**Kick-off: rental depalletizing robot**

A rental firm hires out depalletizing cells to warehouses for their busy season. It wants 400 robots a year: a six-axis arm on its own floor pedestal, with a vacuum gripper and the firm's standard 3D camera (162 x 93 x 78 mm). A unit moves to a new site every few weeks, runs two shifts, and is set up by fitters who have never seen it before.

What it must do:
- Lift cartons of up to 26 kg by their tops, leaky recycled board included. The smallest top is 170 x 240 mm.
- Clear an 800 x 1200 mm pallet whose long side stands 550 mm from the robot's turning axis. Carton tops lie 250 to 1,000 mm above the floor.
- Move 300 cartons an hour.

What it must fit:
- 400 V supply, 7.5 kW at most, and site air at 7 bar. The cabinet with its six drives exists and stands apart.
- A tool interface to ISO 9409-1-63-4-M6, as the firm owns other tools.
- 1,000 x 900 mm of floor for the pedestal and what is attached to it.
- 550 kg with pedestal and gripper, for the firm's small fork trucks. It must also lift from above in one piece.
- Dusty halls at 5 to 40 °C, behind a fence.

What hard use asks:
- After a knock, a fitter sets every axis back to zero on site with simple gauges.
- Damaged lines to the gripper are changed in 30 minutes without opening the arm.
- We design to ISO 10218-1. If the control fails, the large arm movements must end against something solid, and a trapped person must be freed with the drives dead.

The aim is a factory cost of 22,000 euros, camera included and cabinet excluded. Processes and suppliers are open.

# The design

**The pallet's corner sets the arm**

The foam's face lies 288 mm below the wrist centre: 137 to the flange and 151 of tool. The wrist therefore works from 538 to 1,288 mm above the floor. The smallest carton in the far corner has its centre 1,353 mm from the turning axis (1,265 out, 480 across).

I put the shoulder 830 mm up and 260 mm in front of A1. From there the far corner is 1,131 mm away at the bottom and 1,185 mm at the top. A 680 mm link and a forearm of 660 mm, set 50 mm below its pivot, reach 1,342 mm. With the shoulder on the A1 axis the top corner would be 1,428 mm away, and these links would miss it. The nearest bottom carton folds A3 to 134 degrees, inside its 144.

**Gravity at shoulder and elbow**

I estimate 31 kg at the flange with carton and tool, 21 kg for the wrist, 37 kg for the forearm with its motors and 24 kg for the link. Stretched out level, A2 holds (31 x 1.34 + 21 x 1.30 + 37 x 0.78 + 24 x 0.34) x 9.81 = 1,040 N m. The drive is rated at 1,600 N m, and its brake holds 18 x 156 = 2,800 N m. A counterbalance would add a wearing part for torque I already have, so there is none.

- **A1** needs about 190 kg m² x 2.5 rad/s² = 475 N m plus its rotor's share, against 1,500. A smaller unit would turn it, but the cost aim favours one motor and one reducer type for both axes. The unit's own bearing takes 4,000 N m of tilting, and the stretched arm brings about 1,500.
- **A3** holds about 370 N m against 580.

The link arm sits on one side of the column. A fork would need a second bearing at each joint. The forearm comes back over the column's middle, 90 mm from the carrier's face, so the 89 kg beyond the elbow tilt the shoulder bearing by only 80 N m.

**Wrist motors behind the elbow**

Motors on the wrist would save shafts and belts. They would also put 5.6 kg at the end of the forearm, widen the part that dips between cartons, and send power cables across A4 and A5. I stand them behind the elbow instead. The wrist is then 168 mm over its covers.

Three shafts run inside each other: a 30 mm tube for A4, a 20 mm hollow shaft for A5 and a 10 mm shaft for A6. The reduction comes after them, so they carry little: A4's peak is 330 / 100 = 3.3 N m. Belts over pulleys of 24 and 32 teeth drive the outer two, and a coupling drives the inner one. Mitre gears and a belt in the cheek carry the motion on.

At the outputs, 1.4 N m motors could give 187, 166 and 119 N m before losses, against ratings of 130, 122 and 78. A 26 kg carton 190 mm high, pushed sideways at 4 m/s², loads A5 with 26 x 4 x 0.383 = 40 N m.

Aluminium arm and steel tube differ by about 0.24 mm over 35 degrees, so the tube's rear bearing has 2 mm in which to slide.

**Holding leaky board**

One open chamber would lose its vacuum at the first uncovered corner. I divide the face into 15 cells, and in 14 of them a flow valve shuts if no carton covers the cell. The middle cell has no valve, so the pressure switch reads the vacuum on the carton itself.

The cells measure 163 cm². At 45 kPa of vacuum on poor board they pull 730 N. The carton needs 26 x (9.81 + 4) = 359 N while it is lifted. The cells continue as pockets 20 mm deep in the plate, so the foam's webs are only 12 mm tall and 8 mm thick.

**End stops, and freeing a person**

A1 turns 185 degrees each way, more than a full turn, so a fixed block can't stop it. A pin under the column throws a toggle over against one of two polyurethane buffers. A2 and A3 meet buffers directly. Six guarded buttons on the connector box release the brakes one by one, once a key switch in the cabinet feeds them 24 V. They need that supply even when the drives are dead, so the cabinet gets a 24 V battery of 7 Ah with its own charger, and the switch draws on that. The firm has yet to agree to this change of its cabinet. All six brakes together take 2.85 A, so even half the charge holds them open for over an hour. And because the arm sinks when A2 or A3 is released, a sling round the forearm must hold it first.

**Lines that get torn**

The main harness lies in a rolling loop inside the drum, crosses shoulder and elbow in free loops, and ends at the motors and at a socket bracket on the forearm. Camera cable, valve cable and air hose cross the wrist as one separate retractile coil with plugs at both ends. Running them inside the wrist would be neater, but a fitter would have to open it.

**Making 400 a year**

This volume pays for sand-casting patterns but hardly for large dies. Base, column, wrist housing and swing body are ductile iron. Link arm and arm housing are the largest castings that the shoulder has to lift, so they are A356-T6; iron of the same shape would weigh 2.7 times as much. These six castings have draft, and all but the swing body are cored. Walls are 11 mm in the column, 10 in the link and 7 to 8 in the forearm.

The pedestal is welded from cut plate and bent sheet, which needs no pattern and serves the cost aim. Motors, reducers, bearings, belts, ejector and camera are bought.

Twelve M12 screws at 40 kN on a 75 mm radius carry 4,300 N m by friction at 0.12, only 8% above A2's peak of 4,000 on an assumed friction. The hardened washers press the aluminium with 40,000 / 171 = 234 N/mm², above its yield strength of about 200. Before release the joint needs wider washers, and pins to share the torque.

**Assembly and service**

The order runs upward: pedestal, base, A1 reducer, drum, column, link, then the forearm with its elbow reducer fitted on the bench. The nested shafts go in from the wrist end, followed by belts, wrist and tool. Two windows in the belt housing let a finger lead each arm belt onto its pulley and pluck it for tension.

A pin through the next link into the reducer's dowel hole zeroes A1 to A3. A5 has a pin too, and a fork gauge serves A4 and A6. At A3 and A5 a cover comes off first.

**Check against the brief**

- **26 kg, leaky board:** 730 N against 359 if the ejector keeps 45 kPa on such board, which is to be tested. Sideways I expect the foam to let go at about 150 N, and the controller keeps to 104 N; to be tested.
- **Smallest carton top:** met; the gripper's rim is 148 x 212 mm.
- **Pallet:** reach met at near and far corners, top and bottom. The camera hangs only 24 mm above the carton's top, so taller neighbours must go first.
- **300 an hour:** to be tested. Two 2 s swings, four 1 s strokes and 1 s for gripping make about 9 s, against 12.
- **7.5 kW:** to be tested. All axes at rated torque and full speed together give 6.8 kW before losses. These can lift it past 7.5, so the controller must cap the total.
- **Air at 7 bar:** to be tested. The ejector needs 6 bar, which leaves 1 bar for losses along the hose. At 315 l/min, 5.6 m of 8 mm hose can lose that much or more, so the loss has to be worked out, and a wider hose fitted if it is more.
- **Tool interface:** met, four M6 on a 63 mm circle, a 40 mm pilot and a 6 mm pin.
- **Floor space:** met, 850 x 773 mm over the power socket. With the sockets looking along the 1,000 mm, 227 mm remain for plugs.
- **550 kg:** met on estimates. The budget is 405 kg, but the pieces add up to about 458; the first robot is weighed. The pedestal has no fork pockets, so a fork truck carries it on a pallet.
- **Lifting from above:** the column has threads for four M12 eyebolts, to be used with the arm folded; to be tested.
- **Dust and temperature:** to be tested; only the A4 tube's expansion is worked out.
- **Zeroing on site:** met, with a gauge seat on all six axes.
- **Line change in 30 minutes:** missed behind the socket bracket, where the lines share the main harness's sleeve; to be tested for the coil across the wrist. Before release they need a sleeve and clips of their own as far as the box; room in the drum has to be found, and the change timed.
- **ISO 10218-1:** missed at A1's stop, the rest to be tested. Freeing a person depends on the cabinet's battery, whose voltage the fitter checks at every new site. A1's buffer takes 340 J if its whole face is pressed, and the arm brings an estimated 330. But the toggle is 20 mm wide and covers only about half of the 50 mm face. Before release A1 needs a toggle that covers its buffer, and a buffer that takes more; their size, their room and the push on toggle and ribs have to be worked out. The model still has the 20 mm toggle and the present buffer, and it lacks the separate sleeve and clips for the wrist's lines.
- **Two shifts, new fitters:** not shown. The lives of reducers, bearings and belts have to be worked out, and the set-up tried with newcomers.
- **Cost:** not costed; quotes have to be summed against the 22,000 euros. One type of motor and reducer for A1 and A2, three equal wrist motors, sand castings and the welded pedestal serve it.

Some weak spots stay open. A power cut drops the brakes at once and can throw a carton, so the fence is essential. It must be high and strong enough to stop 26 kg thrown at the arm's full speed, which the rental firm has to confirm. The wrist has no hard stops, so a failed control can tear its lines; the firm must say whether it wants stops there. With the camera toward the forearm, A5 is held within 112 degrees. At the ends of the A1 and wrist ranges the lines bend tighter than is usual, and need wider bends or cables rated for such tight ones, then a flex test.

design.py (build123d, millimetres) builds the pieces and their assembly, and ends with product, the parts list, where each made piece names the folder of its shop programs. Its other words: bodies: what moves as one, the first standing still; joins: how the copies of a body hold; joints: a tree, each at 0 in the pose drawn; stops: copies that meet at the end of a range; couples: gears, screws, belts and cables; followers: pushed along until they touch; order: each copy with the way it comes from, and how far; show: about six seconds of the product at work; stands: false if it is held, hung or bolted down; mounted: what a wall, door or bench holds; pushed: stays until it is moved on; yearly: how many are made in a year; spec: the ratings, loads, sizes and flows of such a product; drives: what moves each axis; tools: tool points with their payload; unit: two parts of one bought reducer or screw; harnesses: wires and cables with their ends, holds and runs, cut to length; tolerances: datums, sizes and fits that matter, by piece. Part 1 of 5:

FILE: design.py
"""Six-axis depalletizing robot on its pedestal, with vacuum gripper and 3D camera."""

from bisect import bisect
from collections import namedtuple
from functools import cache
from itertools import accumulate
from math import acos, asin, copysign, cos, degrees, dist, pi, radians, sin, sqrt, tan

from build123d import *


# ---------------------------------------------------------------- axes and pose
PEDESTAL_H = 220
COLUMN_Z = 510  # face of the A1 carrier above the floor
SHOULDER_X, SHOULDER_Z = 260, 320  # A2 from A1 and from that face
LINK_L = 680  # A2 to A3
ELBOW_Z = 50  # A3 above the forearm's axis
FOREARM_L = 660  # A3 to the wrist centre
FLANGE_L = 137  # wrist centre to the tool flange
SWING, LEAN, RISE = -10, 8, 20.5  # column from +x, link arm back from upright, forearm above level

# ---------------------------------------------------------------- shop standards
DRAFT = tan(radians(1.5))
PITCH = {3: 0.5, 4: 0.7, 5: 0.8, 6: 1, 8: 1.25, 10: 1.5, 12: 1.75, 16: 2, 20: 2.5}
CLEAR = {3: 3.4, 4: 4.5, 5: 5.5, 6: 6.6, 8: 9, 10: 11, 12: 13.5, 20: 22}
CAP_HEAD = {3: (5.5, 2.5), 4: (7, 3), 5: (8.5, 4), 6: (10, 5), 8: (13, 6), 10: (16, 8), 12: (18, 10)}  # ISO 4762: head, key
POINT = tan(radians(20))  # height of a 140 degree drill point over its radius
PILOT_PLAY = 0.04  # off the spigot
GROUND_PRESS, PRESS, LARGE_PRESS, RING_FIT = 0.02, 0.03, 0.05, 0.01  # interference of hubs and of bearing rings
SLIP_FIT, SHIM_T = 0.02, 0.5  # play of a floating ring or a keyed hub; shims are picked from 0.3 to 0.7 to set mesh and end play
LEAD_IN = 0.5
BEVEL, EDGE_BREAK = 1.5, 0.3  # on the rims of thick plates and of faced castings; on other cut edges, where it is not drawn

# A set of like holes that enter a plane against its normal. kind: through, blind, tap, tap through, ream, ream full (to the floor) or ream through.
# sink: counterbore or spot face (diameter, depth); cone: countersink diameter; over: metal that may stand above the plane; fine: pitch of a fine thread.
Holes = namedtuple("Holes", "name plane spots d depth kind sink cone over fine", defaults=("through", None, 0, 0, 0))


def tap_pitch(holes):
    return holes.fine or PITCH[holes.d]


def facing(way, at):
    """The plane at that coordinate which looks along way. Spots are (x, y) on z planes, (x, z) on y planes, (y, z) on x planes."""
    normal = Vector(*(float(way[0] + "1") * (way[1] == k) for k in "xyz"))
    return Plane(Vector(*(at * (way[1] == k) for k in "xyz")), (0, 1, 0) if way[1] == "x" else (1, 0, 0), normal)


def spot(plane, u=0, v=0):
    """That plane with its origin moved to the spot (u, v)."""
    up = plane.y_dir if max(plane.y_dir, key=abs) > 0 else -plane.y_dir
    return Plane(plane.origin + plane.x_dir * u + up * v, plane.x_dir, plane.z_dir)


def polar(r, angle, about=(0, 0)):
    return about[0] + r * cos(radians(angle)), about[1] + r * sin(radians(angle))


def turned(spots, angle):
    return [polar(u, angle, polar(v, angle + 90)) for u, v in spots]


def radial(r, angle, z):
    """The plane that looks away from the z axis there."""
    return Plane((*polar(r, angle), z), polar(1, angle + 90), polar(1, angle))


def circle(pcd, count, start=0, about=(0, 0)):
    return [polar(pcd / 2, start + 360 * k / count, about) for k in range(count)]


def corners(u, v, about=(0, 0)):
    return [(about[0] + a * u, about[1] + b * v) for a, b in ((1, 1), (-1, 1), (-1, -1), (1, -1))]


def stepped(start, outside, inside=(), edge=LEAD_IN):
    """Half section (r, z) of a turned piece from its steps (diameter, up to z), with every outer corner chamfered."""
    def chain(steps):
        return [p for (d, z), low in zip(steps, [start, *(s[1] for s in steps)]) for p in ((d / 2, low), (d / 2, z))]

    points, out = chain(outside) + chain(inside or [(0, outside[-1][1])])[::-1], []
    for a, b, c in zip(points[-1:] + points, points, points[1:] + points[:1]):
        if b[0] and (b[0] - a[0]) * (c[1] - b[1]) > (b[1] - a[1]) * (c[0] - b[0]):
            size = min(edge, 0.4 * dist(a, b), 0.4 * dist(b, c))
            out += [tuple(round(q + (p - q) * size / dist(b, end), 4) for p, q in zip(end, b)) for end in (a, c)]
        else:
            out.append(b)
    return out


def turn(section, plane=Plane.XY, mode=Mode.ADD):
    """Revolves a half section (r, z) about the plane's normal."""
    with BuildSketch(Plane(plane.origin, plane.x_dir, -plane.y_dir)) as half:
        with BuildLine():
            Polyline(*section, close=True)
        make_face()
    revolve(half.sketch.faces(), Axis(plane.origin, plane.z_dir), mode=mode)


def boss(plane, d, height, mode=Mode.ADD, draft=DRAFT):
    """A drafted boss whose top, d across, lies in the plane."""
    turn([(0, 0), (d / 2, 0), (d / 2 + height * draft, -height), (0, -height)], plane, mode)


def bore(plane, *steps):
    """Cuts a stepped seat (diameter, depth) into the plane, with a lead-in at each mouth."""
    section, top = [(0, 0)], 0
    for d, depth in steps:
        section += [(d / 2 + LEAD_IN, -top), (d / 2, -top - LEAD_IN), (d / 2, -depth)]
        top = depth
    turn(section + [(0, -top)], plane, Mode.SUBTRACT)


def drilled_depth(holes):
    """How deep the full diameter of the drill goes under a blind thread or reamed seat."""
    return holes.depth + (2.5 * tap_pitch(holes) if holes.kind == "tap" else 0 if holes.kind == "blind" else 2)


def drill(*sets):
    for holes in sets:
        r, top = holes.d / 2, holes.over
        section = [(0, top), (r, top)]
        if holes.sink:
            section = [(0, top), (holes.sink[0] / 2, top), (holes.sink[0] / 2, -holes.sink[1]), (r, -holes.sink[1])]
        if holes.cone:
            section = [(0, 0), (holes.cone / 2, 0), (r, r - holes.cone / 2)]
        section.append((r, -holes.depth))
        if holes.kind in ("tap", "ream"):
            core, end = r - (tap_pitch(holes) / 2 if holes.kind == "tap" else 0.125), drilled_depth(holes)
            section += [(core, -holes.depth), (core, -end), (0, -end - core * POINT)]
        else:
            section.append((0, -holes.depth - r * POINT * (holes.kind == "blind")))
        with BuildPart(mode=Mode.PRIVATE) as tool:
            turn(section)
        add([spot(holes.plane, *p).location * tool.part for p in holes.spots], mode=Mode.SUBTRACT)


def seats(holes, lift=0):
    """Where the heads of the screws in these holes bear."""
    return [spot(holes.plane, *p).location * Pos(0, 0, lift - (holes.sink[1] if holes.sink else 0)) for p in holes.spots]


def outline(points, plane=Plane.XY):
    """A polygon whose corners (u, v) or (u, v, radius) are sharp or rounded."""
    with BuildSketch(plane) as sketch:
        with BuildLine():
            Polyline(*[p[:2] for p in points], close=True)
        make_face()
        for u, v, r in (p for p in points if len(p) > 2):
            fillet(sketch.vertices().sort_by_distance((u, v, 0))[0], r)
    return sketch.sketch.face()


def wrapped(discs, plane=Plane.XY):
    """The outline of a band drawn tight round discs (u, v, radius), which are listed anticlockwise."""
    spans = []
    for a, b in zip(discs, discs[1:] + discs[:1]):
        way = Vector(b[0] - a[0], b[1] - a[1])
        out = way.normalized().rotate(Axis.Z, -acos((a[2] - b[2]) / way.length) * 180 / pi)
        spans.append((Vector(a[:2]) + out * a[2], Vector(b[:2]) + out * b[2]))
    with BuildSketch(plane) as sketch:
        with BuildLine():
            for (a, b), (c, _) in zip(spans, spans[1:] + spans[:1]):
                Line(a, b)
                TangentArc(b, c, tangent=b - a)
        make_face()
    return sketch.sketch.face()


def rounded(width, height, r, plane=Plane.XY):
    with BuildSketch(plane) as sketch:
        RectangleRounded(width, height, r)
    return sketch.sketch.face()


def inset(face, by):
    return Face(face.outer_wire().offset_2d(-by, Kind.INTERSECTION))


def drafted(points, near, far):
    """A prism along y over an (x, z) outline, which tapers both ways from the parting at y = 0."""
    middle = outline(points, Plane.XZ)
    with BuildPart() as prism:
        loft([Pos(0, near, 0) * inset(middle, -near * DRAFT), middle, Pos(0, far, 0) * inset(middle, far * DRAFT)], ruled=True)
    return prism.part


def bent(path, t, r, plane):
    """Section of sheet t thick, bent to the inner radius r; path is its outside and turns left at every corner."""
    ways = [(Vector(b) - Vector(a)).normalized() for a, b in zip(path, path[1:])]
    left = [Vector(-w.Y, w.X) for w in ways]
    inner = [Vector(p) + (a + b) * (t / (1 + a.dot(b))) for p, a, b in zip(path, left[:1] + left, left + left[-1:])]
    inner = [(p.X, p.Y) for p in inner[::-1]]
    return outline([path[0], *[(*p, r + t) for p in path[1:-1]], path[-1], inner[0], *[(*p, r) for p in inner[1:-1]], inner[-1]], plane)


# ---------------------------------------------------------------- reducers: bought, origin on the flange's seat, output toward +z
# cord: O-ring on the pilot; throat: steps (diameter, depth) in the back; ports: angle from the dowel and z of each grease port
Reducer = namedtuple("Reducer", "od flange pilot pilot_l back back_l nose nose_z out out_z hole pcd count screw sunk out_spots out_screw cord throat ports", defaults=(0, (), ()))
MAIN_RV = Reducer(238, 26, 202, 15, 190, 59, 200, 39, 180, 45, 36, 221, 16, 10, 0, [p for k, p in enumerate(circle(150, 16)) if k % 4 != 2], 12, 2, [(47, 40)], [(80, -46)])
ELBOW_RV = Reducer(183, 18, 150, 12, 138, 46, 140, 19, 124, 24, 36, 167, 12, 8, 8.5, circle(100, 12), 8, 2, [(52, 7), (44, 11)], [(180, 9), (30, 9)])
A4_GEAR = Reducer(147, 11, 115, 10, 106, 32, 115, 21, 97, 25, 45, 132, 12, 5, 0, circle(72, 12), 5)
A5_GEAR = Reducer(110, 10, 86, 8, 84, 16, 86, 19, 70, 23, 37, 98, 8, 5, 0, circle(54, 8), 6, 2)
A6_GEAR = Reducer(80, 24, 56, 6, 54, 6.5, 62, 24.5, 60, 28, 25, 70, 8, 4, 6, circle(51, 8, 22.5), 5, 1.5)
# A dowel clocks each main case. A gauge pin through the next link drops into the same hole at A1 = 0, A2 = -90 and A3 = 90, and so zeroes the axis
DOWEL_AT, DOWEL_D, DOWEL_L = {"A1": 90, "A2": -67.5, "A3": -90}, 8, 20
DOWEL_LAND, DOWEL_WAIST = 1.6, 6.4  # its diamond head gives 0.07 each way along the radius
DOWEL_UNDER, DOWEL_OVER, DOWEL_ZONE = 0.01, 0.02, 0.05  # a diamond pin's head, g6, its shank, p6, and the position of its seat
GAUGE_D, GAUGE_DEPTH = 4, 5  # paired holes for the fork gauge that zeroes A4 and A6
A6_LUG, A6_LUG_R, A6_LUG_ANGLE = (20, 16, 3), 56, 30  # carries the fixed gauge hole of A6
PLUG_D, PLUG_PITCH, PLUG_L, PLUG_TAPER = 10, 1, 8, 16  # DIN 906: its taper thread jams and seals in the parallel M10 x 1 of its port
INPUT_D, INPUT_GAP, DRAW_SEAT = 40, 6, -84  # input gear of the main reducers, its distance from the motor's face, the seat of its draw screw
MAIN_INPUT, ELBOW_INPUT = (104, 56), (132, 83)  # length in all, and of the shank on which the seal sits
WAVE_D, WAVE_END, WAVE_BORE = 54, -39, 36
WAVE_TAPS = Holes("drive flange", facing("-z", WAVE_END), circle(45, 6), 4, 8, "tap")


def case_spots(unit, about=(0, 0)):
    return circle(unit.pcd, unit.count, 180 / unit.count, about)


def case_holes(unit):
    sink = (CAP_HEAD[unit.screw][0] + 0.6, unit.sunk) if unit.sunk else None
    return Holes("case screws", facing("+z", unit.flange), case_spots(unit), CLEAR[unit.screw], unit.flange, sink=sink)


def output_taps(unit):
    return Holes("output screws", facing("+z", unit.out_z), unit.out_spots, unit.out_screw, 2 * unit.out_screw, "tap through")


def plug_port(plane, depth, spots=((0, 0),), kind="tap through", over=0):
    return Holes("screw plug", plane, spots, PLUG_D, depth, kind, over=over, fine=PLUG_PITCH)


def make_oil_plug():
    """Its outer half is drawn as it sits, jammed in the port's thread"""
    top, tip = (PLUG_D + LARGE_PRESS) / 2, (PLUG_D - PLUG_L / 2 / PLUG_TAPER) / 2
    with BuildPart() as plug:
        turn([(0, -PLUG_L), (tip, -PLUG_L), (top, 2 * (top - tip) * PLUG_TAPER - PLUG_L), (top, 0), (0, 0)])
        chamfer(plug.faces().filter_by(Plane.XY).edges().filter_by(GeomType.CIRCLE), 0.6)
        with BuildSketch():
            RegularPolygon(2.5, 6, major_radius=False)
        extrude(amount=-PLUG_L / 2, mode=Mode.SUBTRACT)
    return plug.part


def case_ports(unit):
    spans = [(angle, z, *((unit.od, unit.out) if z > 0 else (unit.back, unit.hole))) for angle, z in unit.ports]
    return [plug_port(radial(outer / 2, angle, z), (outer - inner) / 2 + 1) for angle, z, outer, inner in spans]


def dowel_seat(axis, unit, plane, about=(0, 0)):
    return Holes("reducer dowel", plane, [polar(unit.pcd / 2, DOWEL_AT[axis], about)], DOWEL_D, DOWEL_L / 2, "ream full")


def make_diamond_pin(d, length, land, waist, under=DOWEL_UNDER):
    """It bears only along y, and leaves the centring to a pilot or a round pin."""
    with BuildPart() as pin:
        turn(stepped(-length / 2, [(d + DOWEL_OVER, 0), (waist, 1), (d - under, length / 2)]))
        with BuildSketch():
            Circle(d)
            Polygon(*[(side * x / 2, side * y / 2) for side in (1, -1) for x, y in ((waist, 0), (land, d), (-land, d))], mode=Mode.SUBTRACT)
        extrude(amount=length / 2, mode=Mode.SUBTRACT)
    return pin.part


def gauge_hole(plane):
    return Holes("zero gauge", plane, [(0, 0)], GAUGE_D, GAUGE_DEPTH, "ream full")


def make_reducer_case(unit):
    room = unit.out_z - 2 * unit.out_screw - 3
    with BuildPart() as case:
        pilot, middle = unit.pilot - PILOT_PLAY, -unit.pilot_l / 2
        groove = [(pilot, middle - 0.7 * unit.cord), (unit.pilot - 1.6 * unit.cord, middle + 0.7 * unit.cord)] if unit.cord else []
        steps = [(unit.back, -unit.pilot_l), *groove, (pilot, 0), (unit.od, unit.flange), (unit.nose, unit.nose_z)]
        turn(stepped(-unit.back_l, steps, [(unit.hole, room), (unit.out + 0.2, unit.nose_z)], 0.3))
        drill(case_holes(unit), *case_ports(unit))
        if unit.throat:
            bore(facing("-z", -unit.back_l), *unit.throat)
            drill(Holes("dowel", facing("+z", unit.flange), [(unit.pcd / 2, 0)], DOWEL_D + SLIP_FIT, unit.flange))
        if unit is A6_GEAR:
            lug = radial(A6_LUG_R, -A6_LUG_ANGLE, unit.flange / 2)
            extrude(rounded(*A6_LUG, lug), unit.od / 2 - 1 - A6_LUG_R)
            drill(gauge_hole(lug))
    return case.part


def make_reducer_output(unit):
    with BuildPart() as output:
        turn(stepped(unit.out_z - 2 * unit.out_screw - 2.9, [(unit.out - PILOT_PLAY, unit.out_z)], [(unit.hole, unit.out_z)]))
        drill(output_taps(unit))
    return output.part


def make_input_gear(length, shank):
    floor = INPUT_GAP - MAIN_MOTOR.shaft_l
    with BuildPart() as gear:
        turn(stepped(-length, [(MAIN_RV.hole - 0.2, 22 - length), (28, -shank), (INPUT_D, 0)], [(14, DRAW_SEAT), (CLEAR[8], floor), (MAIN_MOTOR.shaft, 0)]))
        Box(MAIN_MOTOR.shaft / 2 + MAIN_MOTOR.key * 0.4 + 0.3, MAIN_MOTOR.key, -floor, align=(Align.MIN, Align.CENTER, Align.MAX), mode=Mode.SUBTRACT)
    return gear.part


def make_wave_generator():
    with BuildPart() as shaft:
        turn(stepped(WAVE_END, [(WAVE_D, -A4_GEAR.back_l - 0.1), (A4_GEAR.hole - 0.2, A4_GEAR.out_z - 3)], [(WAVE_BORE, A4_GEAR.out_z - 3)]))
        drill(WAVE_TAPS)
    return shaft.part


def make_reducer_input(unit, gear):
    """The eccentric shaft of a wrist reducer, bored for the hub of its mitre gear."""
    with BuildPart() as shaft:
        turn(stepped(gear.back - gear.end, [(unit.hole - 0.2, unit.out_z - 3)], [(gear.hub - PRESS, 0.5), (0, unit.out_z - 3)]))
    return shaft.part


def make_o_ring(unit):
    with BuildPart() as ring:
        with Locations((0, 0, -unit.pilot_l / 2)):
            Torus(unit.pilot / 2 - 0.4 * unit.cord, unit.cord / 2)
    return ring.part


# ---------------------------------------------------------------- servo motors: bought, origin on the flange's face, shaft toward -z
Motor = namedtuple("Motor", "face frame length cap flange pilot pcd screw shaft shaft_l key socket aim")
MAIN_MOTOR = Motor(108, 104, 270, 58, 12, 110, 130, 8, 24, 50, 8, 26, 0)
A1_MOTOR = MAIN_MOTOR._replace(aim=180)  # aim: how far the sockets are turned from looking at the flange
ELBOW_MOTOR = MAIN_MOTOR._replace(frame=88, length=172, cap=44, socket=18, aim=60)
WRIST_MOTOR = Motor(58, 54, 147, 32, 8, 40, 63, 4, 11, 30, 4, 18, 0)
SOCKET_LIFT = 20
SHAFT_TAP = Holes("draw screw", facing("-z", -MAIN_MOTOR.shaft_l), [(0, 0)], 8, 19, "tap")  # DIN 332 D
SEAL_D, SEAL_B, SEAL_DEPTH = 62, 7, 14
FRAME_GROOVE, END_SHIELD = 3, 8  # grooves along the frame, and the rear end shield behind its seam
MOTOR_SEAT = [(MAIN_MOTOR.pilot, 4), (SEAL_D, SEAL_DEPTH)]


def motor_holes(motor):
    return Holes("motor screws", facing("+z", motor.flange), circle(motor.pcd, 4, 45), CLEAR[motor.screw], motor.flange)


def motor_sockets(motor):
    """Mouths of the angled power and feedback sockets on the motor's +y side."""
    way = Vector(sin(radians(motor.aim)), 0, -cos(radians(motor.aim)))
    across = way.cross(Vector(0, 1, 0))
    middle = Vector(0, motor.frame / 2 + SOCKET_LIFT, motor.length - motor.cap - 1.3 * motor.socket)
    return [Plane(middle + across * (side * 0.7 * motor.socket) + way * motor.socket, across, way) for side in (-1, 1)]


def make_motor_stator(motor):
    head = CAP_HEAD[motor.screw][0]
    with BuildPart() as stator:
        extrude(rounded(motor.face, motor.face, 4), motor.flange)
        extrude(rounded(motor.frame, motor.frame, 4), motor.length - motor.cap)
        with BuildSketch(Plane.XY.offset(motor.flange)):  # corner flutes for the screws
            with Locations(*circle(motor.pcd + 1.6 * head, 4, 45)):
                RectangleRounded(2.3 * head, 2.3 * head, head / 2)
        extrude(amount=motor.length, mode=Mode.SUBTRACT)
        seam = motor.length - motor.cap - END_SHIELD
        with BuildSketch(Plane.XY.offset(2 * motor.flange)):
            with PolarLocations(motor.frame / 2, 4), GridLocations(0, 0.4 * motor.frame, 1, 2):
                Rectangle(FRAME_GROOVE, FRAME_GROOVE)
        extrude(amount=seam - 2 * motor.flange, mode=Mode.SUBTRACT)
        with BuildSketch(Plane.XY.offset(seam)):
            Rectangle(motor.face, motor.face)
            Rectangle(motor.frame - FRAME_GROOVE, motor.frame - FRAME_GROOVE, mode=Mode.SUBTRACT)
        extrude(amount=1, mode=Mode.SUBTRACT)
        turn(stepped(-3, [(motor.pilot - PILOT_PLAY, 0)], edge=0.3))
        with Locations((0, 0, -3)):
            Cylinder(motor.shaft / 2 + 0.1, motor.length, align=(Align.CENTER, Align.CENTER, Align.MIN), mode=Mode.SUBTRACT)
        with Locations((0, 0, 2 * motor.flange)):
            Cylinder(0.3 * motor.frame + 0.5, motor.length, align=(Align.CENTER, Align.CENTER, Align.MIN), mode=Mode.SUBTRACT)
        for mouth in motor_sockets(motor):
            knee = mouth.origin - mouth.z_dir * motor.socket
            extrude(rounded(motor.socket + 2, motor.socket + 2, 4, Plane((knee.X, motor.frame / 2, knee.Z), mouth.x_dir, (0, 1, 0))), SOCKET_LIFT + motor.socket / 2)
            turn(stepped(-motor.socket, [(motor.socket - 3, 0)]), mouth)
        drill(motor_holes(motor))
    return stator.part


def make_motor_rotor(motor):
    with BuildPart() as rotor:
        turn(stepped(-motor.shaft_l, [(motor.shaft, 2 * motor.flange + 0.2), (0.6 * motor.frame, motor.length - motor.cap - 0.2)]))
        with BuildSketch(Plane.YZ):
            with Locations((0, -0.6 * motor.shaft_l)):
                SlotOverall(0.65 * motor.shaft_l, motor.key, rotation=90)
        extrude(amount=motor.shaft / 2 + 0.4 * motor.key)
        if motor.shaft == MAIN_MOTOR.shaft:
            drill(SHAFT_TAP)
    return rotor.part


def make_main_encoder(motor):
    with BuildPart() as cap:
        with BuildSketch(Plane.XY.offset(motor.length - motor.cap)) as plan:
            Rectangle(motor.frame, motor.frame)
            chamfer(plan.vertices(), motor.frame / 4 - 4)
        extrude(amount=motor.cap)
        chamfer(cap.edges().group_by(Axis.Z)[-1], 3)
        with Locations(*[(*p, motor.length) for p in corners(motor.frame / 2 - 11, motor.frame / 4)]):
            Hole(4, 5)
    return cap.part


def make_wrist_encoder():
    start, end = WRIST_MOTOR.length - WRIST_MOTOR.cap, WRIST_MOTOR.length
    with BuildPart() as cap:
        turn([(0, start), (27, start), (27, end - 12), (22, end - 4), (12, end - 4), (11, end), (7, end), (7, end - 3), (0, end - 3)])
        with Locations((0, 0, end)), PolarLocations(18, 4, 45):  # wells of the cap's screws
            Hole(2.5, 8)
    return cap.part


# ---------------------------------------------------------------- standard parts
BEARINGS = {"6000": (10, 26, 8), "6804": (20, 32, 7), "6807": (35, 47, 7), "6808": (40, 52, 7)}
CIRCLIP_GROOVE, CIRCLIP_T = (19, 1.3), 1.2  # DIN 471, 20
# End stops: 2 degrees past the range, a polyurethane buffer (diameter, height) at radius r is squeezed between flat faces.
# At half their height the buffers take 340, 355 and 115 J; at full speed and load, with rotor and falling weight, A1, A2 and A3 bring 330, 300 and 99 J
# lug, dog: thickness of the cast lug and of the link arm's cast dog; y: of the buffers' axis; at: the dog's angle on the link arm; ends: its angles between the lugs
Stop = namedtuple("Stop", "r buffer lug dog y at ends", defaults=(0, 0, 0, ()))
A1_STOP, A1_PIN = Stop(141, (50, 30), 22), (25, 80, 40)  # the hardened pin: diameter, length, depth of its seat
A2_STOP = Stop(167, (50, 40), 24, 40, -57, 84, (126, -28))  # its dog carries the buffers
A3_STOP = Stop(114, (32, 32), 22, 24, -67, -119, (-63, 49))  # its lugs carry them
STUD_D, STUD_L = 8, 10
BELT_PITCH, BELT_W, BELT_CORD, BELT_BACK = 5, 9, 0.57, 1.7  # HTD 5M
ROLLER_D, ROLLER_W, ROLLER_Z, ROLLER_HUB, ROLLER_THROW = 28, 11, 8.5, 17, 1.5
ROLLER_HOLE = Holes("screw", facing("+z", 22), [(0, 0)], CLEAR[5], 22, sink=(9, 5))
PULLEY_W = 14
CLIP_BAND, CLIP_T, CLAMP_SCREWS = 15, 2, (-10, 10)  # the wide clamps at both ends of the A1 loop have two screws
HOLDER_CENTRE, HOLDER_FOOT, BELL_R, BELL_ANGLE = Vector(41, 0, 33), 5, 28, 80  # hose holder


@cache
def make_cap_screw(d, length):
    head, key = CAP_HEAD[d]
    with BuildPart() as screw:
        turn([(0, -length), (0.4 * d, -length), (d / 2, 0.1 * d - length), (d / 2, 0), (head / 2, 0), (head / 2, 0.9 * d), (head / 2 - 0.1 * d, d), (0, d)])
        with BuildSketch(Plane.XY.offset(d)):
            RegularPolygon(key / 2, 6, major_radius=False)
        extrude(amount=-0.55 * d, mode=Mode.SUBTRACT)
    return screw.part


@cache
def make_sunk_screw(d, length):
    with BuildPart() as screw:
        turn([(0, -length), (0.4 * d, -length), (d / 2, 0.1 * d - length), (d / 2, -0.62 * d), (1.12 * d, 0), (0, 0)])
        with BuildSketch():
            RegularPolygon(0.31 * d, 6, major_radius=False)
        extrude(amount=-0.45 * d, mode=Mode.SUBTRACT)
    return screw.part


@cache
def make_set_screw(d, length):
    with BuildPart() as screw:
        turn(stepped(-length, [(d, 0)], edge=0.1 * d))
        with BuildSketch():
            RegularPolygon(d / 4, 6, major_radius=False)
        extrude(amount=-0.45 * length, mode=Mode.SUBTRACT)
    return screw.part


def make_foot_bolt():
    with BuildPart() as bolt:
        with BuildSketch():
            RegularPolygon(15, 6, major_radius=False)
        extrude(amount=12.5)
        turn([(0, 0), (18, 0), (18, 10.5), (14.5, 12.5), (0, 12.5)], mode=Mode.INTERSECT)
        turn([(0, 0), (10, 0), (10, -54), (9, -55), (0, -55)])
    return bolt.part


@cache
def make_ring(inner, outer, length):
    """Washers, pins, caps and bearings, standing on z = 0; balls and needles are not drawn"""
    with BuildPart() as ring:
        turn(stepped(0, [(outer, length)], [(inner, length)], 0.3))
    return ring.part


def make_bearing_ring(size, inner):
    d, od, b = BEARINGS[size]
    part = d + 0.32 * (od - d)
    return make_ring(d, part, b) if inner else make_ring(part + 0.1, od, b)


def make_shaft_seal(shaft, d):
    """Its open side, toward -z, looks at the grease."""
    r, lip = d / 2, shaft / 2
    with BuildPart() as seal:
        turn([(r, 0), (r, SEAL_B), (lip + 1, SEAL_B), (lip, 2), (lip + 1, 0.5), (lip + 2.5, 0.5), (lip + 2.5, SEAL_B - 2), (r - 1.5, SEAL_B - 2), (r - 1.5, 0)])
    return seal.part


def make_circlip():
    r = CIRCLIP_GROOVE[0] / 2
    with BuildPart() as clip:
        with BuildSketch():
            Circle(r + 2.3)
            with PolarLocations(r + 2, 2, -20, 80):  # ears for the pliers
                Circle(2.2)
                Circle(1, mode=Mode.SUBTRACT)
            Circle(r, mode=Mode.SUBTRACT)
            Rectangle(2 * r, 4, align=(Align.MIN, Align.CENTER), mode=Mode.SUBTRACT)
        extrude(amount=CIRCLIP_T)
    return clip.part


def make_buffer(stop):
    """Its steel foot plate and stud are drawn in one with it"""
    with BuildPart() as buffer:
        turn(stepped(-STUD_L, [(STUD_D, 0), stop.buffer], edge=1))
    return buffer.part


def buffer_places(stop, about, on_link=False):
    """For each buffer of a level axis as it is met: its middle, the way outward, and the way from dog to lug."""
    half = degrees(asin((stop.dog + stop.buffer[1]) / 2 / stop.r))
    turns = [((stop.at if on_link else end) + side * half, side) for end, side in zip(stop.ends, (1, -1))]
    return [(Vector(polar(stop.r, a, about)), Vector(polar(1, a)), Vector(polar(side, a + 90))) for a, side in turns]


def buffer_tap(origin, normal):
    return Holes("buffer", Plane(origin, z_dir=normal), [(0, 0)], STUD_D, STUD_L + 3, "tap")


def buffer_taps(stop, about, on_link=False):
    """In the faces of the lugs or of the dog, which lean by the draft."""
    side = 1 if on_link else -1
    feet = [(middle - way * (side * stop.buffer[1] / 2), way) for middle, _, way in buffer_places(stop, about, on_link)]
    return [buffer_tap((at.X, stop.y, at.Y), Vector(way.X, DRAFT, way.Y) * side) for at, way in feet]


def stop_lugs(stop, about, seat, unit):
    """They run from beyond the parting to beyond the reducer's seat, clear of its flange."""
    r, face, root = stop.buffer[0] / 2, stop.buffer[1] / 2 + stop.y * DRAFT, unit.od / 2 - 10 - stop.r
    plan = [(root, face), (r + 3, face, 2.5), (r / 2, face + stop.lug, 9), (root - 10, face + stop.lug + 14)]
    with BuildPart() as lugs:
        for middle, out, way in buffer_places(stop, about):
            add(drafted([(*tuple(middle + out * u + way * v)[:2], *corner) for u, v, *corner in plan], stop.y - r, 8))
        boss(spot(facing("+y", seat), *about), unit.od + 6, 50, Mode.SUBTRACT)
    return lugs.part


def stop_dog(stop, about, top):
    """It stands on the link arm's inner face, up to y = top."""
    r, face = stop.buffer[0] / 2 + 1, stop.buffer[1] / 2 + (LINK_Y - stop.y) * DRAFT
    points = [middle + out * (side * u) - way * face for (middle, out, way), side in zip(buffer_places(stop, about, True), (1, -1)) for u in (r, -r)]
    foot = outline([(p.X, p.Y, 3) for p in points], Plane.XZ.offset(-LINK_Y))
    with BuildPart() as dog:
        loft([foot, Pos(0, top - LINK_Y, 0) * inset(foot, (top - LINK_Y) * DRAFT)], ruled=True)
    return dog.part


def pulley_r(teeth):
    return teeth * BELT_PITCH / (2 * pi) - BELT_CORD


def pulley_tap(hole, hub, z):
    return Holes("set screw", facing("+y", hub / 2), [(0, z)], 4, (hub - hole) / 2 + 1, "tap through")


def make_pulley(teeth, hole, hub=(), flanged=True, key=0, tap=None, recess=None):
    """The belt runs about z = 0; hub: further steps (diameter, up to z); recess: for an end screw, in the other face."""
    r, half = pulley_r(teeth), PULLEY_W / 2
    with BuildPart() as pulley:
        with BuildSketch():
            Circle(r)
            with PolarLocations(r - 0.6, teeth):
                Circle(1.55, mode=Mode.SUBTRACT)
        extrude(amount=half, both=True)
        if flanged:
            with Locations((0, 0, half - 0.75), (0, 0, 0.75 - half)):
                Cylinder(r + 2.5, 1.5)
        if hub:
            turn(stepped(0, hub, edge=0.2))
        Hole(hole / 2)
        if key:
            Box(hole / 2 + 0.4 * key + 0.2, key, 80, align=(Align.MIN, Align.CENTER, Align.CENTER), mode=Mode.SUBTRACT)
        if tap:
            drill(tap)
        if recess:
            bore(facing("-z", -half), recess)
    return pulley.part


def make_belt(teeth, other, centres, roller=None):
    """Round a pulley at the origin and another along +y, and behind a roller at that x; teeth are drawn on the straight spans"""
    a, b = pulley_r(teeth), pulley_r(other)
    with BuildPart() as belt:
        for back, mode in ((BELT_BACK, Mode.ADD), (0, Mode.SUBTRACT)):
            dent = [(roller, centres / 2, back - BELT_BACK - ROLLER_D / 2)] if roller else []
            extrude(wrapped([(0, 0, a + back), *dent, (0, centres, b + back)]), BELT_W / 2, both=True, mode=mode)
        with Locations(*[(side * (a + (b - a) * y / centres - 0.3), y) for side in ((-1,) if roller else (-1, 1)) for y in range(15, centres - 14, BELT_PITCH)]):
            Cylinder(1.5, BELT_W)
    return belt.part


def make_tension_roller_hub():
    """Origin on its screw; turned by the hexagon, it moves the roller against the belt."""
    with BuildPart() as hub:
        turn(stepped(0, [(ROLLER_HUB, ROLLER_Z + ROLLER_W)]), spot(Plane.XY, 0, ROLLER_THROW))
        with BuildSketch(Plane.XY.offset(ROLLER_Z + ROLLER_W)):
            RegularPolygon(6, 6, major_radius=False)
        extrude(amount=2.5)
        drill(ROLLER_HOLE)
    return hub.part


def clip_centre(d):
    """Middle of the bundle in a P-clip whose screw stands at the origin; the bundle runs along y."""
    return Vector(d / 2 + 10, 0, d / 2 + CLIP_T + 0.5)


@cache
def make_clip(d, screws=(0,)):
    centre = clip_centre(d)
    with BuildPart() as clip:
        with BuildSketch(Plane.XZ):
            with Locations((-8, 0)):
                Rectangle(centre.X + 8, CLIP_T, align=Align.MIN)
            with Locations((centre.X, centre.Z)):
                Circle(d / 2 + CLIP_T)
                Circle(d / 2, mode=Mode.SUBTRACT)
        extrude(amount=CLIP_BAND / 2 + screws[-1], both=True)
        with Locations(*[(0, y) for y in screws]):
            Hole(CLEAR[6] / 2)
    return clip.part


@cache
def make_hose_holder(d):
    """A clamp on a foot, whose bell mouth toward -y keeps the hose from kinking."""
    c, r, band = HOLDER_CENTRE, d / 2, CLIP_BAND / 2
    with BuildPart() as holder:
        extrude(outline([(-8, 0), (c.X + 4, 0), (c.X + 4, c.Z - r - 1), (c.X - 4, c.Z - r - 1), (8, HOLDER_FOOT), (-8, HOLDER_FOOT)], Plane.XZ), band, both=True)
        with BuildSketch(Plane.XY.shift_origin((c.X, 0, 0)).offset(c.Z)):
            with BuildLine():
                inner, outer = [CenterArc((r + BELL_R, -band), radius, 180, BELL_ANGLE) for radius in (BELL_R, BELL_R - CLIP_T)]
                Line(inner @ 1, outer @ 1)
                Polyline(inner @ 0, (r, band), (r + CLIP_T, band), outer @ 0)
            make_face()
        revolve(axis=Axis(c, (0, 1, 0)))
        Hole(CLEAR[6] / 2)
    return holder.part


# ---------------------------------------------------------------- pedestal: a MAG weldment, origin on the floor
FLOOR_CORNERS, FLOOR_R, FLOOR_T, FLOOR_HOLE = ((425, 198), (240, 360)), 10, 50, (590, 590, 190)
TOP_HALF, TOP_SIDE, TOP_T, TOP_HOLE = 315, 210, 25, 360
WALL_T, WALL_R = 6, 8
WALL_H = PEDESTAL_H - TOP_T - FLOOR_T
GUSSET_T, GUSSET_AT, GUSSET_H = 10, 183, PEDESTAL_H - FLOOR_T - 3
FOOT_R, FOOT_ANGLES, FOOT_PIN, FOOT_PIN_L, PIN_TURN = 262, (-90, 30, 150), 16, 50, 7.5
FOOT_SPOTS = [polar(FOOT_R, a) for a in FOOT_ANGLES]
PIN_SPOTS = [polar(FOOT_R, a + PIN_TURN) for a in FOOT_ANGLES[:2]]
# The second pin is a diamond: it gives 0.32 each way along the line to the round one, and the position zones of the four holes take 0.30 at worst
FOOT_LAND, FOOT_WAIST, FOOT_UNDER, FOOT_ZONE = 1.8, 12, 0.06, 0.15
PIN_LINE = sum(FOOT_ANGLES[:2]) / 2 + PIN_TURN + 90


def octagon(a, b, r):
    """From its two corners in the first quadrant."""
    half = [a, b, (-b[0], b[1]), (-a[0], a[1])]
    return [(side * u, side * v, r) for side in (1, -1) for u, v in half]


FLOOR_PLAN, TOP_PLAN = octagon(*FLOOR_CORNERS, FLOOR_R), octagon((TOP_HALF, TOP_SIDE), (TOP_SIDE, TOP_HALF), WALL_R + WALL_T)
ANCHOR_HOLES = Holes("M20 anchors", facing("+z", FLOOR_T), corners(45, 338) + corners(375, 110), CLEAR[20], FLOOR_T, cone=CLEAR[20] + 2 * LEAD_IN)
# Both plates are screwed down through these holes while their edges are bevelled
FLOOR_FIXTURE = Holes("fixture", facing("+z", FLOOR_T), corners(249, 249), CLEAR[6], FLOOR_T)
TOP_FIXTURE = Holes("fixture", facing("+z", TOP_T), circle(420, 4, 45), CLEAR[6], TOP_T)
TOP_HOLES = [Holes("foot bolts", facing("+z", TOP_T), FOOT_SPOTS, 20, TOP_T, "tap through"),
             Holes("foot pins", facing("+z", TOP_T), PIN_SPOTS, FOOT_PIN, TOP_T, "ream through")]
WALL_PATH = [(0, -TOP_HALF), (TOP_SIDE, -TOP_HALF), (TOP_HALF, -TOP_SIDE), (TOP_HALF, TOP_SIDE), (TOP_SIDE, TOP_HALF), (0, TOP_HALF)]


def make_floor_plate():
    with BuildPart() as plate:
        extrude(outline(FLOOR_PLAN), FLOOR_T)
        chamfer(plate.edges().group_by(Axis.Z)[-1], BEVEL)
        extrude(rounded(*FLOOR_HOLE), FLOOR_T, mode=Mode.SUBTRACT)
        drill(ANCHOR_HOLES, FLOOR_FIXTURE)
    return plate.part


def make_top_plate():
    with BuildPart() as plate:
        extrude(outline(TOP_PLAN), TOP_T)
        Hole(TOP_HOLE / 2)
        chamfer(plate.edges().group_by(Axis.Z)[-1], BEVEL)
        drill(*TOP_HOLES, TOP_FIXTURE)
    return plate.part


def make_pedestal_wall():
    with BuildPart() as wall:
        extrude(bent(WALL_PATH, WALL_T, WALL_R, Plane.XY), WALL_H, dir=(0, 0, 1))
    return wall.part


def gusset(foot):
    with BuildPart() as plate:
        extrude(outline([(0, 0), (foot, 0), (foot, 6), (5, GUSSET_H), (0, GUSSET_H)]), GUSSET_T)
    return plate.part


def make_gusset():
    return gusset(38)


def make_side_gusset():
    return gusset(102)


# ---------------------------------------------------------------- base and drum: origin on the pedestal
PAD_H, PAD_D, DECK_Z, DECK_R, EAR_R = 10, 72, 48, 234, 304
A1_SEAT = COLUMN_Z - PEDESTAL_H - MAIN_RV.out_z
POCKET_Z, BOLT_Z = 34, 32
BARREL = [(0, DECK_Z - 2), (142, DECK_Z - 2), (134, DECK_Z + 4), (131, DECK_Z + 14), (125, A1_SEAT), (0, A1_SEAT)]
BASE_ROOM = [(0, 0), (204, 0), (202, 28), (196, 34), (130, 34), (119, 50), (114, A1_SEAT - 58), (98, A1_SEAT - 32), (98, A1_SEAT + 3), (0, A1_SEAT + 3)]
DRUM_R, DRUM_T, DRUM_H, DRUM_SEAM = 222, 2, 236, 0.4
WINDOW_W, WINDOW_H, WINDOW_ANGLE = 90, 66, 127  # cable way from the box into the drum
DOOR_ANGLE, DOOR_Z, DOOR_R = 170, 148, 8  # a hand reaches the harness's clips and the A1 drain plug through this door
HATCH, DOOR, DOOR_SCREWS = (40, 134), (52, 158), (46, 96)  # degrees round the drum, and height
LUG_T, LUG_W, LUG_R, LUG_ANGLES = 5, 24, 207, (-45, 75, 195)
BOX_W, BOX_D, BOX_H, BOX_T, BOX_Y = 390, 160, 80, 3, 306
BOX_SPOTS, EARTH_AT = corners(48, 22, (0, -30)), (-48, -30)  # the earth screw bonds box and base
TRUNK, BRANCH, TOOL_LINES = 30, 25, 14  # clip sizes of the harness
LOOP_R, BASE_CLIP_ANGLE = 196, 166  # the harness's loop in the drum
# A1 turns more than once round, so its pin throws a toggle over against one of two buffers
TOGGLE_T, TOGGLE_L, TOGGLE_Z, TOGGLE_SWING = 20, 152, 118, 17
TOGGLE_EYE, TOGGLE_HEAD, TOGGLE_NECK, TOGGLE_FLANK = 22, 15, (10, 130), 46
PIVOT_D, PIVOT_L, PIVOT_THREAD, PIVOT_Y, PIVOT_BOSS_Y = 20, 40, (16, 22), 130, 88  # ISO 7379
RIB_TOP, RIB_Y, RIB_ROOT, RIB_THROUGH = 243, 168, (116, 40), 28
TOGGLE_REACH = Vector(TOGGLE_NECK).rotate(Axis.Z, -TOGGLE_SWING) + Vector(0, TOGGLE_Z)  # x and z of its neck when it is thrown over
RIB_X = TOGGLE_REACH.X + A1_STOP.buffer[1] + (RIB_TOP - TOGGLE_REACH.Y) * DRAFT
A1_BUFFER_R = A1_STOP.buffer[0] / 2
A1_BUFFER_SEATS = [Plane((side * (RIB_X - A1_BUFFER_R * DRAFT), RIB_Y - A1_BUFFER_R, RIB_TOP - A1_BUFFER_R), z_dir=(-side, 0, DRAFT)) for side in (1, -1)]
# The buffers' threads run right through the ribs, so drill, tap and plug gauge come straight in from outside
A1_BUFFER_TAPS = [Holes("buffer", (-seat).offset(RIB_THROUGH), [(0, 0)], STUD_D, RIB_THROUGH + 1, "tap through") for seat in A1_BUFFER_SEATS]
# The loop's upper strand glides over ribs, buffers and toggle on a smooth, greased tray; at both ends its floor turns down and its kerb inward
KERB_R, TRAY_OUT, RAMP_IN, TRAY_T, TRAY_ARC, TRAY_KERB = 173, 212, 154, 4, 84, (4, 26)  # kerb: width and height
TRAY_RAMP, TRAY_FLARE = (Axis((0, 0, -60), (-1, 0, 0)), 45), (50, 42)  # axis or radius, and angle
TRAY_EAR = [(78, 96, 5), (103, 96, 5), (103, 152), (78, 166)]
TRAY_SPOTS = [(side * 90, y) for side in (1, -1) for y in (106, 130)]
TRAY_HOLES = Holes("screws", facing("+z", TRAY_T), TRAY_SPOTS, CLEAR[4], TRAY_T, cone=9)
LOOP_CLAMP_SPOTS = [(LOOP_R - clip_centre(TRUNK).X, y) for y in CLAMP_SCREWS]
PIVOT_SEAT = (radial(PIVOT_Y, 90, TOGGLE_Z), (PIVOT_D + SLIP_FIT, PIVOT_L - TOGGLE_T - 2))
PIVOT_TAP = Holes("toggle screw", PIVOT_SEAT[0], [(0, 0)], PIVOT_THREAD[0], PIVOT_Y - PIVOT_BOSS_Y, "tap through")
DRAIN_WAY = Holes("way to the drain plug", radial(128, DOOR_ANGLE, A1_SEAT + MAIN_RV.ports[0][1]), [(0, 0)], 24, 32)
A1_DOWEL = dowel_seat("A1", MAIN_RV, facing("+z", A1_SEAT))
BASE_HOLES = [Holes("foot bolts", facing("+z", POCKET_Z), FOOT_SPOTS, CLEAR[20], POCKET_Z, sink=(40, POCKET_Z - BOLT_Z)),
              Holes("foot pins", facing("+z", POCKET_Z), PIN_SPOTS, FOOT_PIN + 0.03, POCKET_Z, "ream through"),
              Holes("reducer", facing("+z", A1_SEAT), case_spots(MAIN_RV), 10, 22, "tap"),
              Holes("drum lugs", facing("+z", DECK_Z), [polar(LUG_R, a) for a in LUG_ANGLES], 6, 13, "tap"),
              Holes("connector box", facing("+z", DECK_Z), [(x, y + BOX_Y) for x, y in (*BOX_SPOTS, EARTH_AT)], 6, 14, "tap"),
              Holes("loop tray", facing("+z", RIB_TOP), TRAY_SPOTS, 4, 10, "tap"),
              Holes("loop clamp", facing("+z", DECK_Z), turned(LOOP_CLAMP_SPOTS, BASE_CLIP_ANGLE), 6, 14, "tap through")]
DRAINS = Holes("drains", facing("+z", DECK_Z), circle(360, 3, FOOT_ANGLES[0]), 7, 14)
A1_BORE = (facing("+z", A1_SEAT), (MAIN_RV.pilot, MAIN_RV.pilot_l + 1))


def deck_outline(z, less):
    discs = []
    for a in FOOT_ANGLES:
        discs += [(*polar(EAR_R - 32, a + side * 7), 34 - less) for side in (-1, 1)] + [(0, 0, DECK_R - less)]
    return wrapped(discs, Plane.XY.offset(z))


@cache
def base_casting():
    with BuildPart() as base:
        loft([deck_outline(PAD_H, 0), deck_outline(DECK_Z - 8, 1), deck_outline(DECK_Z, 7)], ruled=True)
        loft([rounded(140 - less, 130 - less, 20, spot(facing("+z", z), 0, 255)) for z, less in ((PAD_H, 0), (DECK_Z, 3))])  # shelf for the box
        turn(BARREL)
        for side in (1, -1):
            rib = outline([(side * x, *rest) for x, *rest in ((RIB_X, RIB_ROOT[1]), RIB_ROOT, (RIB_X + A1_STOP.lug, RIB_Y, 10), (RIB_X, RIB_Y, 2))], Plane.XY.offset(RIB_TOP))
            loft([Pos(0, 0, DECK_Z - 2 - RIB_TOP) * inset(rib, (DECK_Z - 2 - RIB_TOP) * DRAFT), rib], ruled=True)
        for a in FOOT_ANGLES:
            ear = lambda z: Plane((*polar(FOOT_R, a), z), polar(1, a + 90), (0, 0, 1))
            loft([rounded(PAD_D + 26 + more, PAD_D - 14 + more, 24, ear(z)) for z, more in ((0, 0), (PAD_H, 2))])
            loft([rounded(96 + more, 46 + more, 22 + more / 2, ear(z)) for z, more in ((POCKET_Z, 0), (DECK_Z, 8))], mode=Mode.SUBTRACT)
    return base.part


@cache
def base_room():
    with BuildPart() as room:
        turn(BASE_ROOM)
        boss(spot(facing("-y", PIVOT_BOSS_Y), 0, TOGGLE_Z), 34, 34, Mode.SUBTRACT, 0.15)
    return room.part


def make_base():
    with BuildPart() as base:
        add(base_casting())
        add(base_room(), mode=Mode.SUBTRACT)
        bore(*A1_BORE)
        bore(*PIVOT_SEAT)
        drill(*BASE_HOLES, DRAINS, A1_DOWEL, DRAIN_WAY, PIVOT_TAP, *A1_BUFFER_TAPS)
    return base.part


def tray_ends(section, about, angle):
    """That section (r, z) at both ends of the tray, turned on about an axis that is given for an end on the x axis."""
    end = Rot(0, 0, 90 + TRAY_ARC / 2)
    with BuildPart() as ends:
        revolve(end * outline(section, Plane.XZ), about.located(end), angle)
        mirror(about=Plane.YZ)
    return ends.part


def make_loop_tray():
    """Origin on A1, level with the tops of the ribs."""
    (width, height), (r, angle) = TRAY_KERB, TRAY_FLARE
    floor = [(RAMP_IN, 0), (TRAY_OUT, 0), (TRAY_OUT, TRAY_T, 2), (RAMP_IN, TRAY_T, 2)]
    kerb = lambda foot: [(KERB_R + side * (width / 2 - z * DRAFT), z, *edge) for side, z, *edge in ((-1, foot), (1, foot), (1, height, 1.2), (-1, height, 1.2))]
    inner, outer, *top = kerb(TRAY_T)
    with BuildPart() as tray:
        add(tray_ends(kerb(-height), Axis((KERB_R - r, 0, 0), (0, 0, 1)), angle))
        add(tray_ends([(0, 1), (TRAY_OUT, 1), (TRAY_OUT, 2 * height), (0, 2 * height)], *TRAY_RAMP), mode=Mode.INTERSECT)
        add(tray_ends(floor, *TRAY_RAMP))
        add(tray_ends(floor, -Axis.Z, 6))
        add(tray_ends([(KERB_R - width - 1, 0), *floor[1:3], (*outer, 1.5), *top, (*inner, 1.5), (KERB_R - width - 1, TRAY_T, 1)], -Axis.Z, TRAY_ARC / 2))
        for side in (-1, 1):
            extrude(outline([(side * x, *rest) for x, *rest in TRAY_EAR[::side]]), TRAY_T, taper=2)
        drill(TRAY_HOLES)
    return tray.part


def make_stop_toggle():
    """Origin on its pivot; each flank lies flat on its buffer."""
    neck, top = TOGGLE_NECK
    half = [(TOGGLE_EYE, 0), (neck + TOGGLE_FLANK * tan(radians(TOGGLE_SWING) - DRAFT), top - TOGGLE_FLANK), (neck, top, 10), (neck, TOGGLE_L)]
    with BuildPart() as toggle:
        with BuildSketch() as plan:
            add(outline(half + [(-x, *rest) for x, *rest in half[::-1]]))
            Circle(TOGGLE_EYE)
            with Locations((0, TOGGLE_L)):
                Circle(TOGGLE_HEAD)
            fillet(plan.vertices().filter_by(lambda v: top + 5 < v.Y < TOGGLE_L - 5), 6)
            Circle(PIVOT_D / 2 + 0.2, mode=Mode.SUBTRACT)
        extrude(amount=TOGGLE_T)
    return toggle.part


def make_toggle_screw():
    with BuildPart() as screw:
        turn(stepped(-PIVOT_L - PIVOT_THREAD[1], [(PIVOT_THREAD[0], -PIVOT_L), (PIVOT_D, 0), (30, 14)]))
        with BuildSketch(Plane.XY.offset(14)):
            RegularPolygon(5, 6, major_radius=False)
        extrude(amount=-8, mode=Mode.SUBTRACT)
    return screw.part


def drum_patch(inner, outer, angle, height):
    """A piece of shell with round corners, about the middle of the door."""
    with BuildPart() as patch:
        with BuildSketch(Plane.XZ.rotated((0, 0, DOOR_ANGLE - angle / 2))):
            with Locations(((inner + outer) / 2, DOOR_Z)):
                Rectangle(outer - inner, height)
        revolve(axis=Axis.Z, revolution_arc=angle)
        fillet(patch.edges().group_by(SortBy.LENGTH)[0], DOOR_R)
    return patch.part


def door_holes(r, d):
    ways = [DOOR_ANGLE + side * DOOR_SCREWS[0] / 2 for side in (-1, 1)]
    spots = [(0, side * DOOR_SCREWS[1] / 2) for side in (-1, 1)]
    return [Holes("door screws", radial(r, a, DOOR_Z), spots, d, DRUM_T + 1) for a in ways]

def make_drum():
    """Rolled, with its welded seam over the cable window at the rear."""
    with BuildPart() as drum:
        with BuildSketch():
            Circle(DRUM_R)
            Circle(DRUM_R - DRUM_T, mode=Mode.SUBTRACT)
            Rectangle(2 * DRUM_R, DRUM_SEAM, WINDOW_ANGLE, (Align.MIN, Align.CENTER), Mode.SUBTRACT)
        extrude(amount=DRUM_H)
        half = WINDOW_W / 2 / DRUM_R * 180 / pi
        extrude(outline([(0, 0), polar(300, WINDOW_ANGLE - half), polar(300, WINDOW_ANGLE + half)]), WINDOW_H, mode=Mode.SUBTRACT)
        add(drum_patch(DRUM_R - DRUM_T - 1, DRUM_R + 1, *HATCH), mode=Mode.SUBTRACT)
        drill(*door_holes(DRUM_R, CLINCH_HOLE))
    return drum.part


def make_drum_door():
    with BuildPart() as door:
        add(drum_patch(DRUM_R, DRUM_R + DRUM_T, *DOOR))
        drill(*door_holes(DRUM_R + DRUM_T, LID_HOLE))
    return door.part


def make_drum_lug():
    with BuildPart() as lug:
        with BuildSketch():
            with Locations((5, 0)):
                RectangleRounded(30, LUG_W, 4)
            with Locations((-LUG_R, 0)):
                Circle(DRUM_R - DRUM_T, mode=Mode.INTERSECT)
            Circle(CLEAR[6] / 2 + 0.5, mode=Mode.SUBTRACT)
        extrude(amount=LUG_T)
    return lug.part


# ---------------------------------------------------------------- column: origin on the A1 carrier
SHOULDER = (SHOULDER_X, SHOULDER_Z)
LINK_Y, CARRIER_Y = -86, -90  # the link arm's inner face, and the carriers' faces in it
RING_R, RING_NEAR, RING_FAR = 139, CARRIER_Y + MAIN_RV.out_z, 40
PLATE_R, PLATE_RIDGE, PLATE_RIM = 232, 28, 14
COLUMN_WALL, COLUMN_FLOOR, HUB_H = 11, 40, 4
TOWER = [(8, 156, 168, 54), (30, 143, 162, 44), (60, 138, 162, 41), (130, 134, 196, 39), (220, 128, 266, 38), (330, 121, 290, 37), (470, 112, 290, 36)]  # z, cup radius, x and radius of the nose
TOWER_SIDE = [(-175, 2), (350, 2), (350, 330), (215, 440), (-128, 128), (-175, 128)]
RELIEF = [(0, 43), (152, 43), (200, 100), (230, 200), (0, 200)]  # room for the link arm's hub, about A2
FIN = [(-130, 10), (-130, 124), (-196, 120, 14), (-284, 30, 5), (-278, 18), (-225, 18), (-225, 10)]
FIN_ROOF = [(-126, 113), (-126, 126), (-197, 122, 14), (-287, 29), (-277, 20), (-192, 109, 8)]
HORN = [(-222, 8), (-60, 8), (-66, 20), (-116, 46), (-142, 36), (-176, 60), (-222, 60)]
HORN_Y = 165  # its flat ends stand back from the plate's rim
SCOOP = (168, 82, 27)  # x, z and radius of the window under the shoulder
CABLE_SLOT, SLOT_H, GEAR_WAY = [(-190, 40, 24), (-160, 110, 24)], 63, 52
A1_PILOT = (facing("-z", -HUB_H), (MAIN_RV.out, HUB_H))
A2_BORE = (spot(facing("-y", RING_NEAR), *SHOULDER), (MAIN_RV.pilot, MAIN_RV.pilot_l + 1))
A2_MOTOR_SEAT = (spot(facing("+y", RING_FAR), *SHOULDER), *MOTOR_SEAT)
A1_MOTOR_SEAT = (facing("+z", COLUMN_FLOOR), MOTOR_SEAT[0])
COLUMN_CLIPS = [(146, (-20, 95)), (RING_FAR, polar(112, 120, SHOULDER))]  # y and (x, z) of the clips' bosses
FLOOR_BOSS, CUP_FLOOR, HANGER_ANGLE, HANGER_H = 176, 32, 192, 6
HANGER_TAP = Holes("loop hanger", facing("-z", 0), turned(LOOP_CLAMP_SPOTS, HANGER_ANGLE), 6, 18, "tap", sink=(18, 3))
COLUMN_HOLES = [Holes("A1 carrier", facing("+z", COLUMN_FLOOR), MAIN_RV.out_spots, CLEAR[12], COLUMN_FLOOR, sink=(20, 24)),
                Holes("A1 motor", facing("+z", COLUMN_FLOOR), circle(MAIN_MOTOR.pcd, 4, 45), 8, 16, "tap"),
                Holes("A2 reducer", facing("-y", RING_NEAR), case_spots(MAIN_RV, SHOULDER), 10, 22, "tap"),
                Holes("A2 motor", facing("+y", RING_FAR), circle(MAIN_MOTOR.pcd, 4, 45, SHOULDER), 8, 15, "tap"),
                dowel_seat("A2", MAIN_RV, facing("-y", RING_NEAR), SHOULDER),
                plug_port(facing("+y", RING_FAR), 26, circle(170, 2, 90, SHOULDER)),
                HANGER_TAP,
                *[Holes("harness clip", facing("+y", y), [at], 6, 12, "tap") for y, at in COLUMN_CLIPS]]
FIXTURE_TAPS = Holes("fixture", facing("+z", PLATE_RIDGE), [(0, 190), (0, -190), (160, 120)], 8, PLATE_RIDGE, "tap through", cone=9)
# Four M12 eyebolts stand round the centre of mass in the transport pose, A2 = -130 and A3 = 144
EYEBOLT_TAPS = [Holes("eyebolts", facing("+z", z), [(x, -y), (x, y)], 12, 22, kind, sink=(30, 0), cone=13, over=5) for x, y, z, kind in ((116, 160, 19.5, "tap through"), (-194, 140, 49.5, "tap"))]
A1_PIN_SEAT = Holes("A1 stop pin", facing("-z", 0), [(A1_STOP.r, 0)], A1_PIN[0] - PRESS, A1_PIN[2], "ream full")
A1_GAUGE = Holes("zero gauge", facing("+z", CUP_FLOOR), [(-MAIN_RV.pcd / 2, 0)], DOWEL_D + SLIP_FIT, CUP_FLOOR + HUB_H, "ream through")
MOTOR_FLANGE_H, FILL_Z = 30, 10
FILL_WAY = Holes("way to the fill plug", radial(142, 90, COLUMN_FLOOR + FILL_Z), [(0, 0)], 20, 18, cone=29)
FILL_HOLES = [plug_port(radial(78, 90, FILL_Z), 12, kind="tap"), Holes("grease way", radial(78, 90, FILL_Z), [(0, 0)], 6, 53)]
MOTOR_FLANGE = stepped(-3, [(MAIN_MOTOR.pilot - 2 * PILOT_PLAY, 0), (156, MOTOR_FLANGE_H)],
                       [(52, MOTOR_FLANGE_H - SEAL_DEPTH), (SEAL_D, MOTOR_FLANGE_H - 4), (MAIN_MOTOR.pilot, MOTOR_FLANGE_H)])
MOTOR_FLANGE_HOLES = Holes("motor screws", facing("+z", MOTOR_FLANGE_H), circle(MAIN_MOTOR.pcd, 4, 45), CLEAR[8], MOTOR_FLANGE_H)


def tower(wall):
    """The cup round the A1 motor, drawn out toward the shoulder; with a wall, the room in it."""
    with BuildPart() as body:
        loft([wrapped([(0, 0, r - wall), (x, 0, nose - wall)], Plane.XY.offset(z)) for z, r, x, nose in TOWER])
        for way in ("-y", "+y"):
            turn([(r and r + wall / 2, y - wall - 5 * (way == "+y")) for r, y in RELIEF], spot(facing(way, 0), *SHOULDER), Mode.SUBTRACT)
    return body.part


@cache
def shoulder_ring():
    with BuildPart() as ring:
        turn([(0, RING_NEAR), (RING_R - BEVEL, RING_NEAR), (RING_R, RING_NEAR + BEVEL), (RING_R + 2, 0), (RING_R, RING_FAR - 6), (RING_R - 5, RING_FAR), (0, RING_FAR)],
             spot(facing("+y", 0), *SHOULDER))
        add(stop_lugs(A2_STOP, SHOULDER, RING_NEAR, MAIN_RV))
    return ring.part
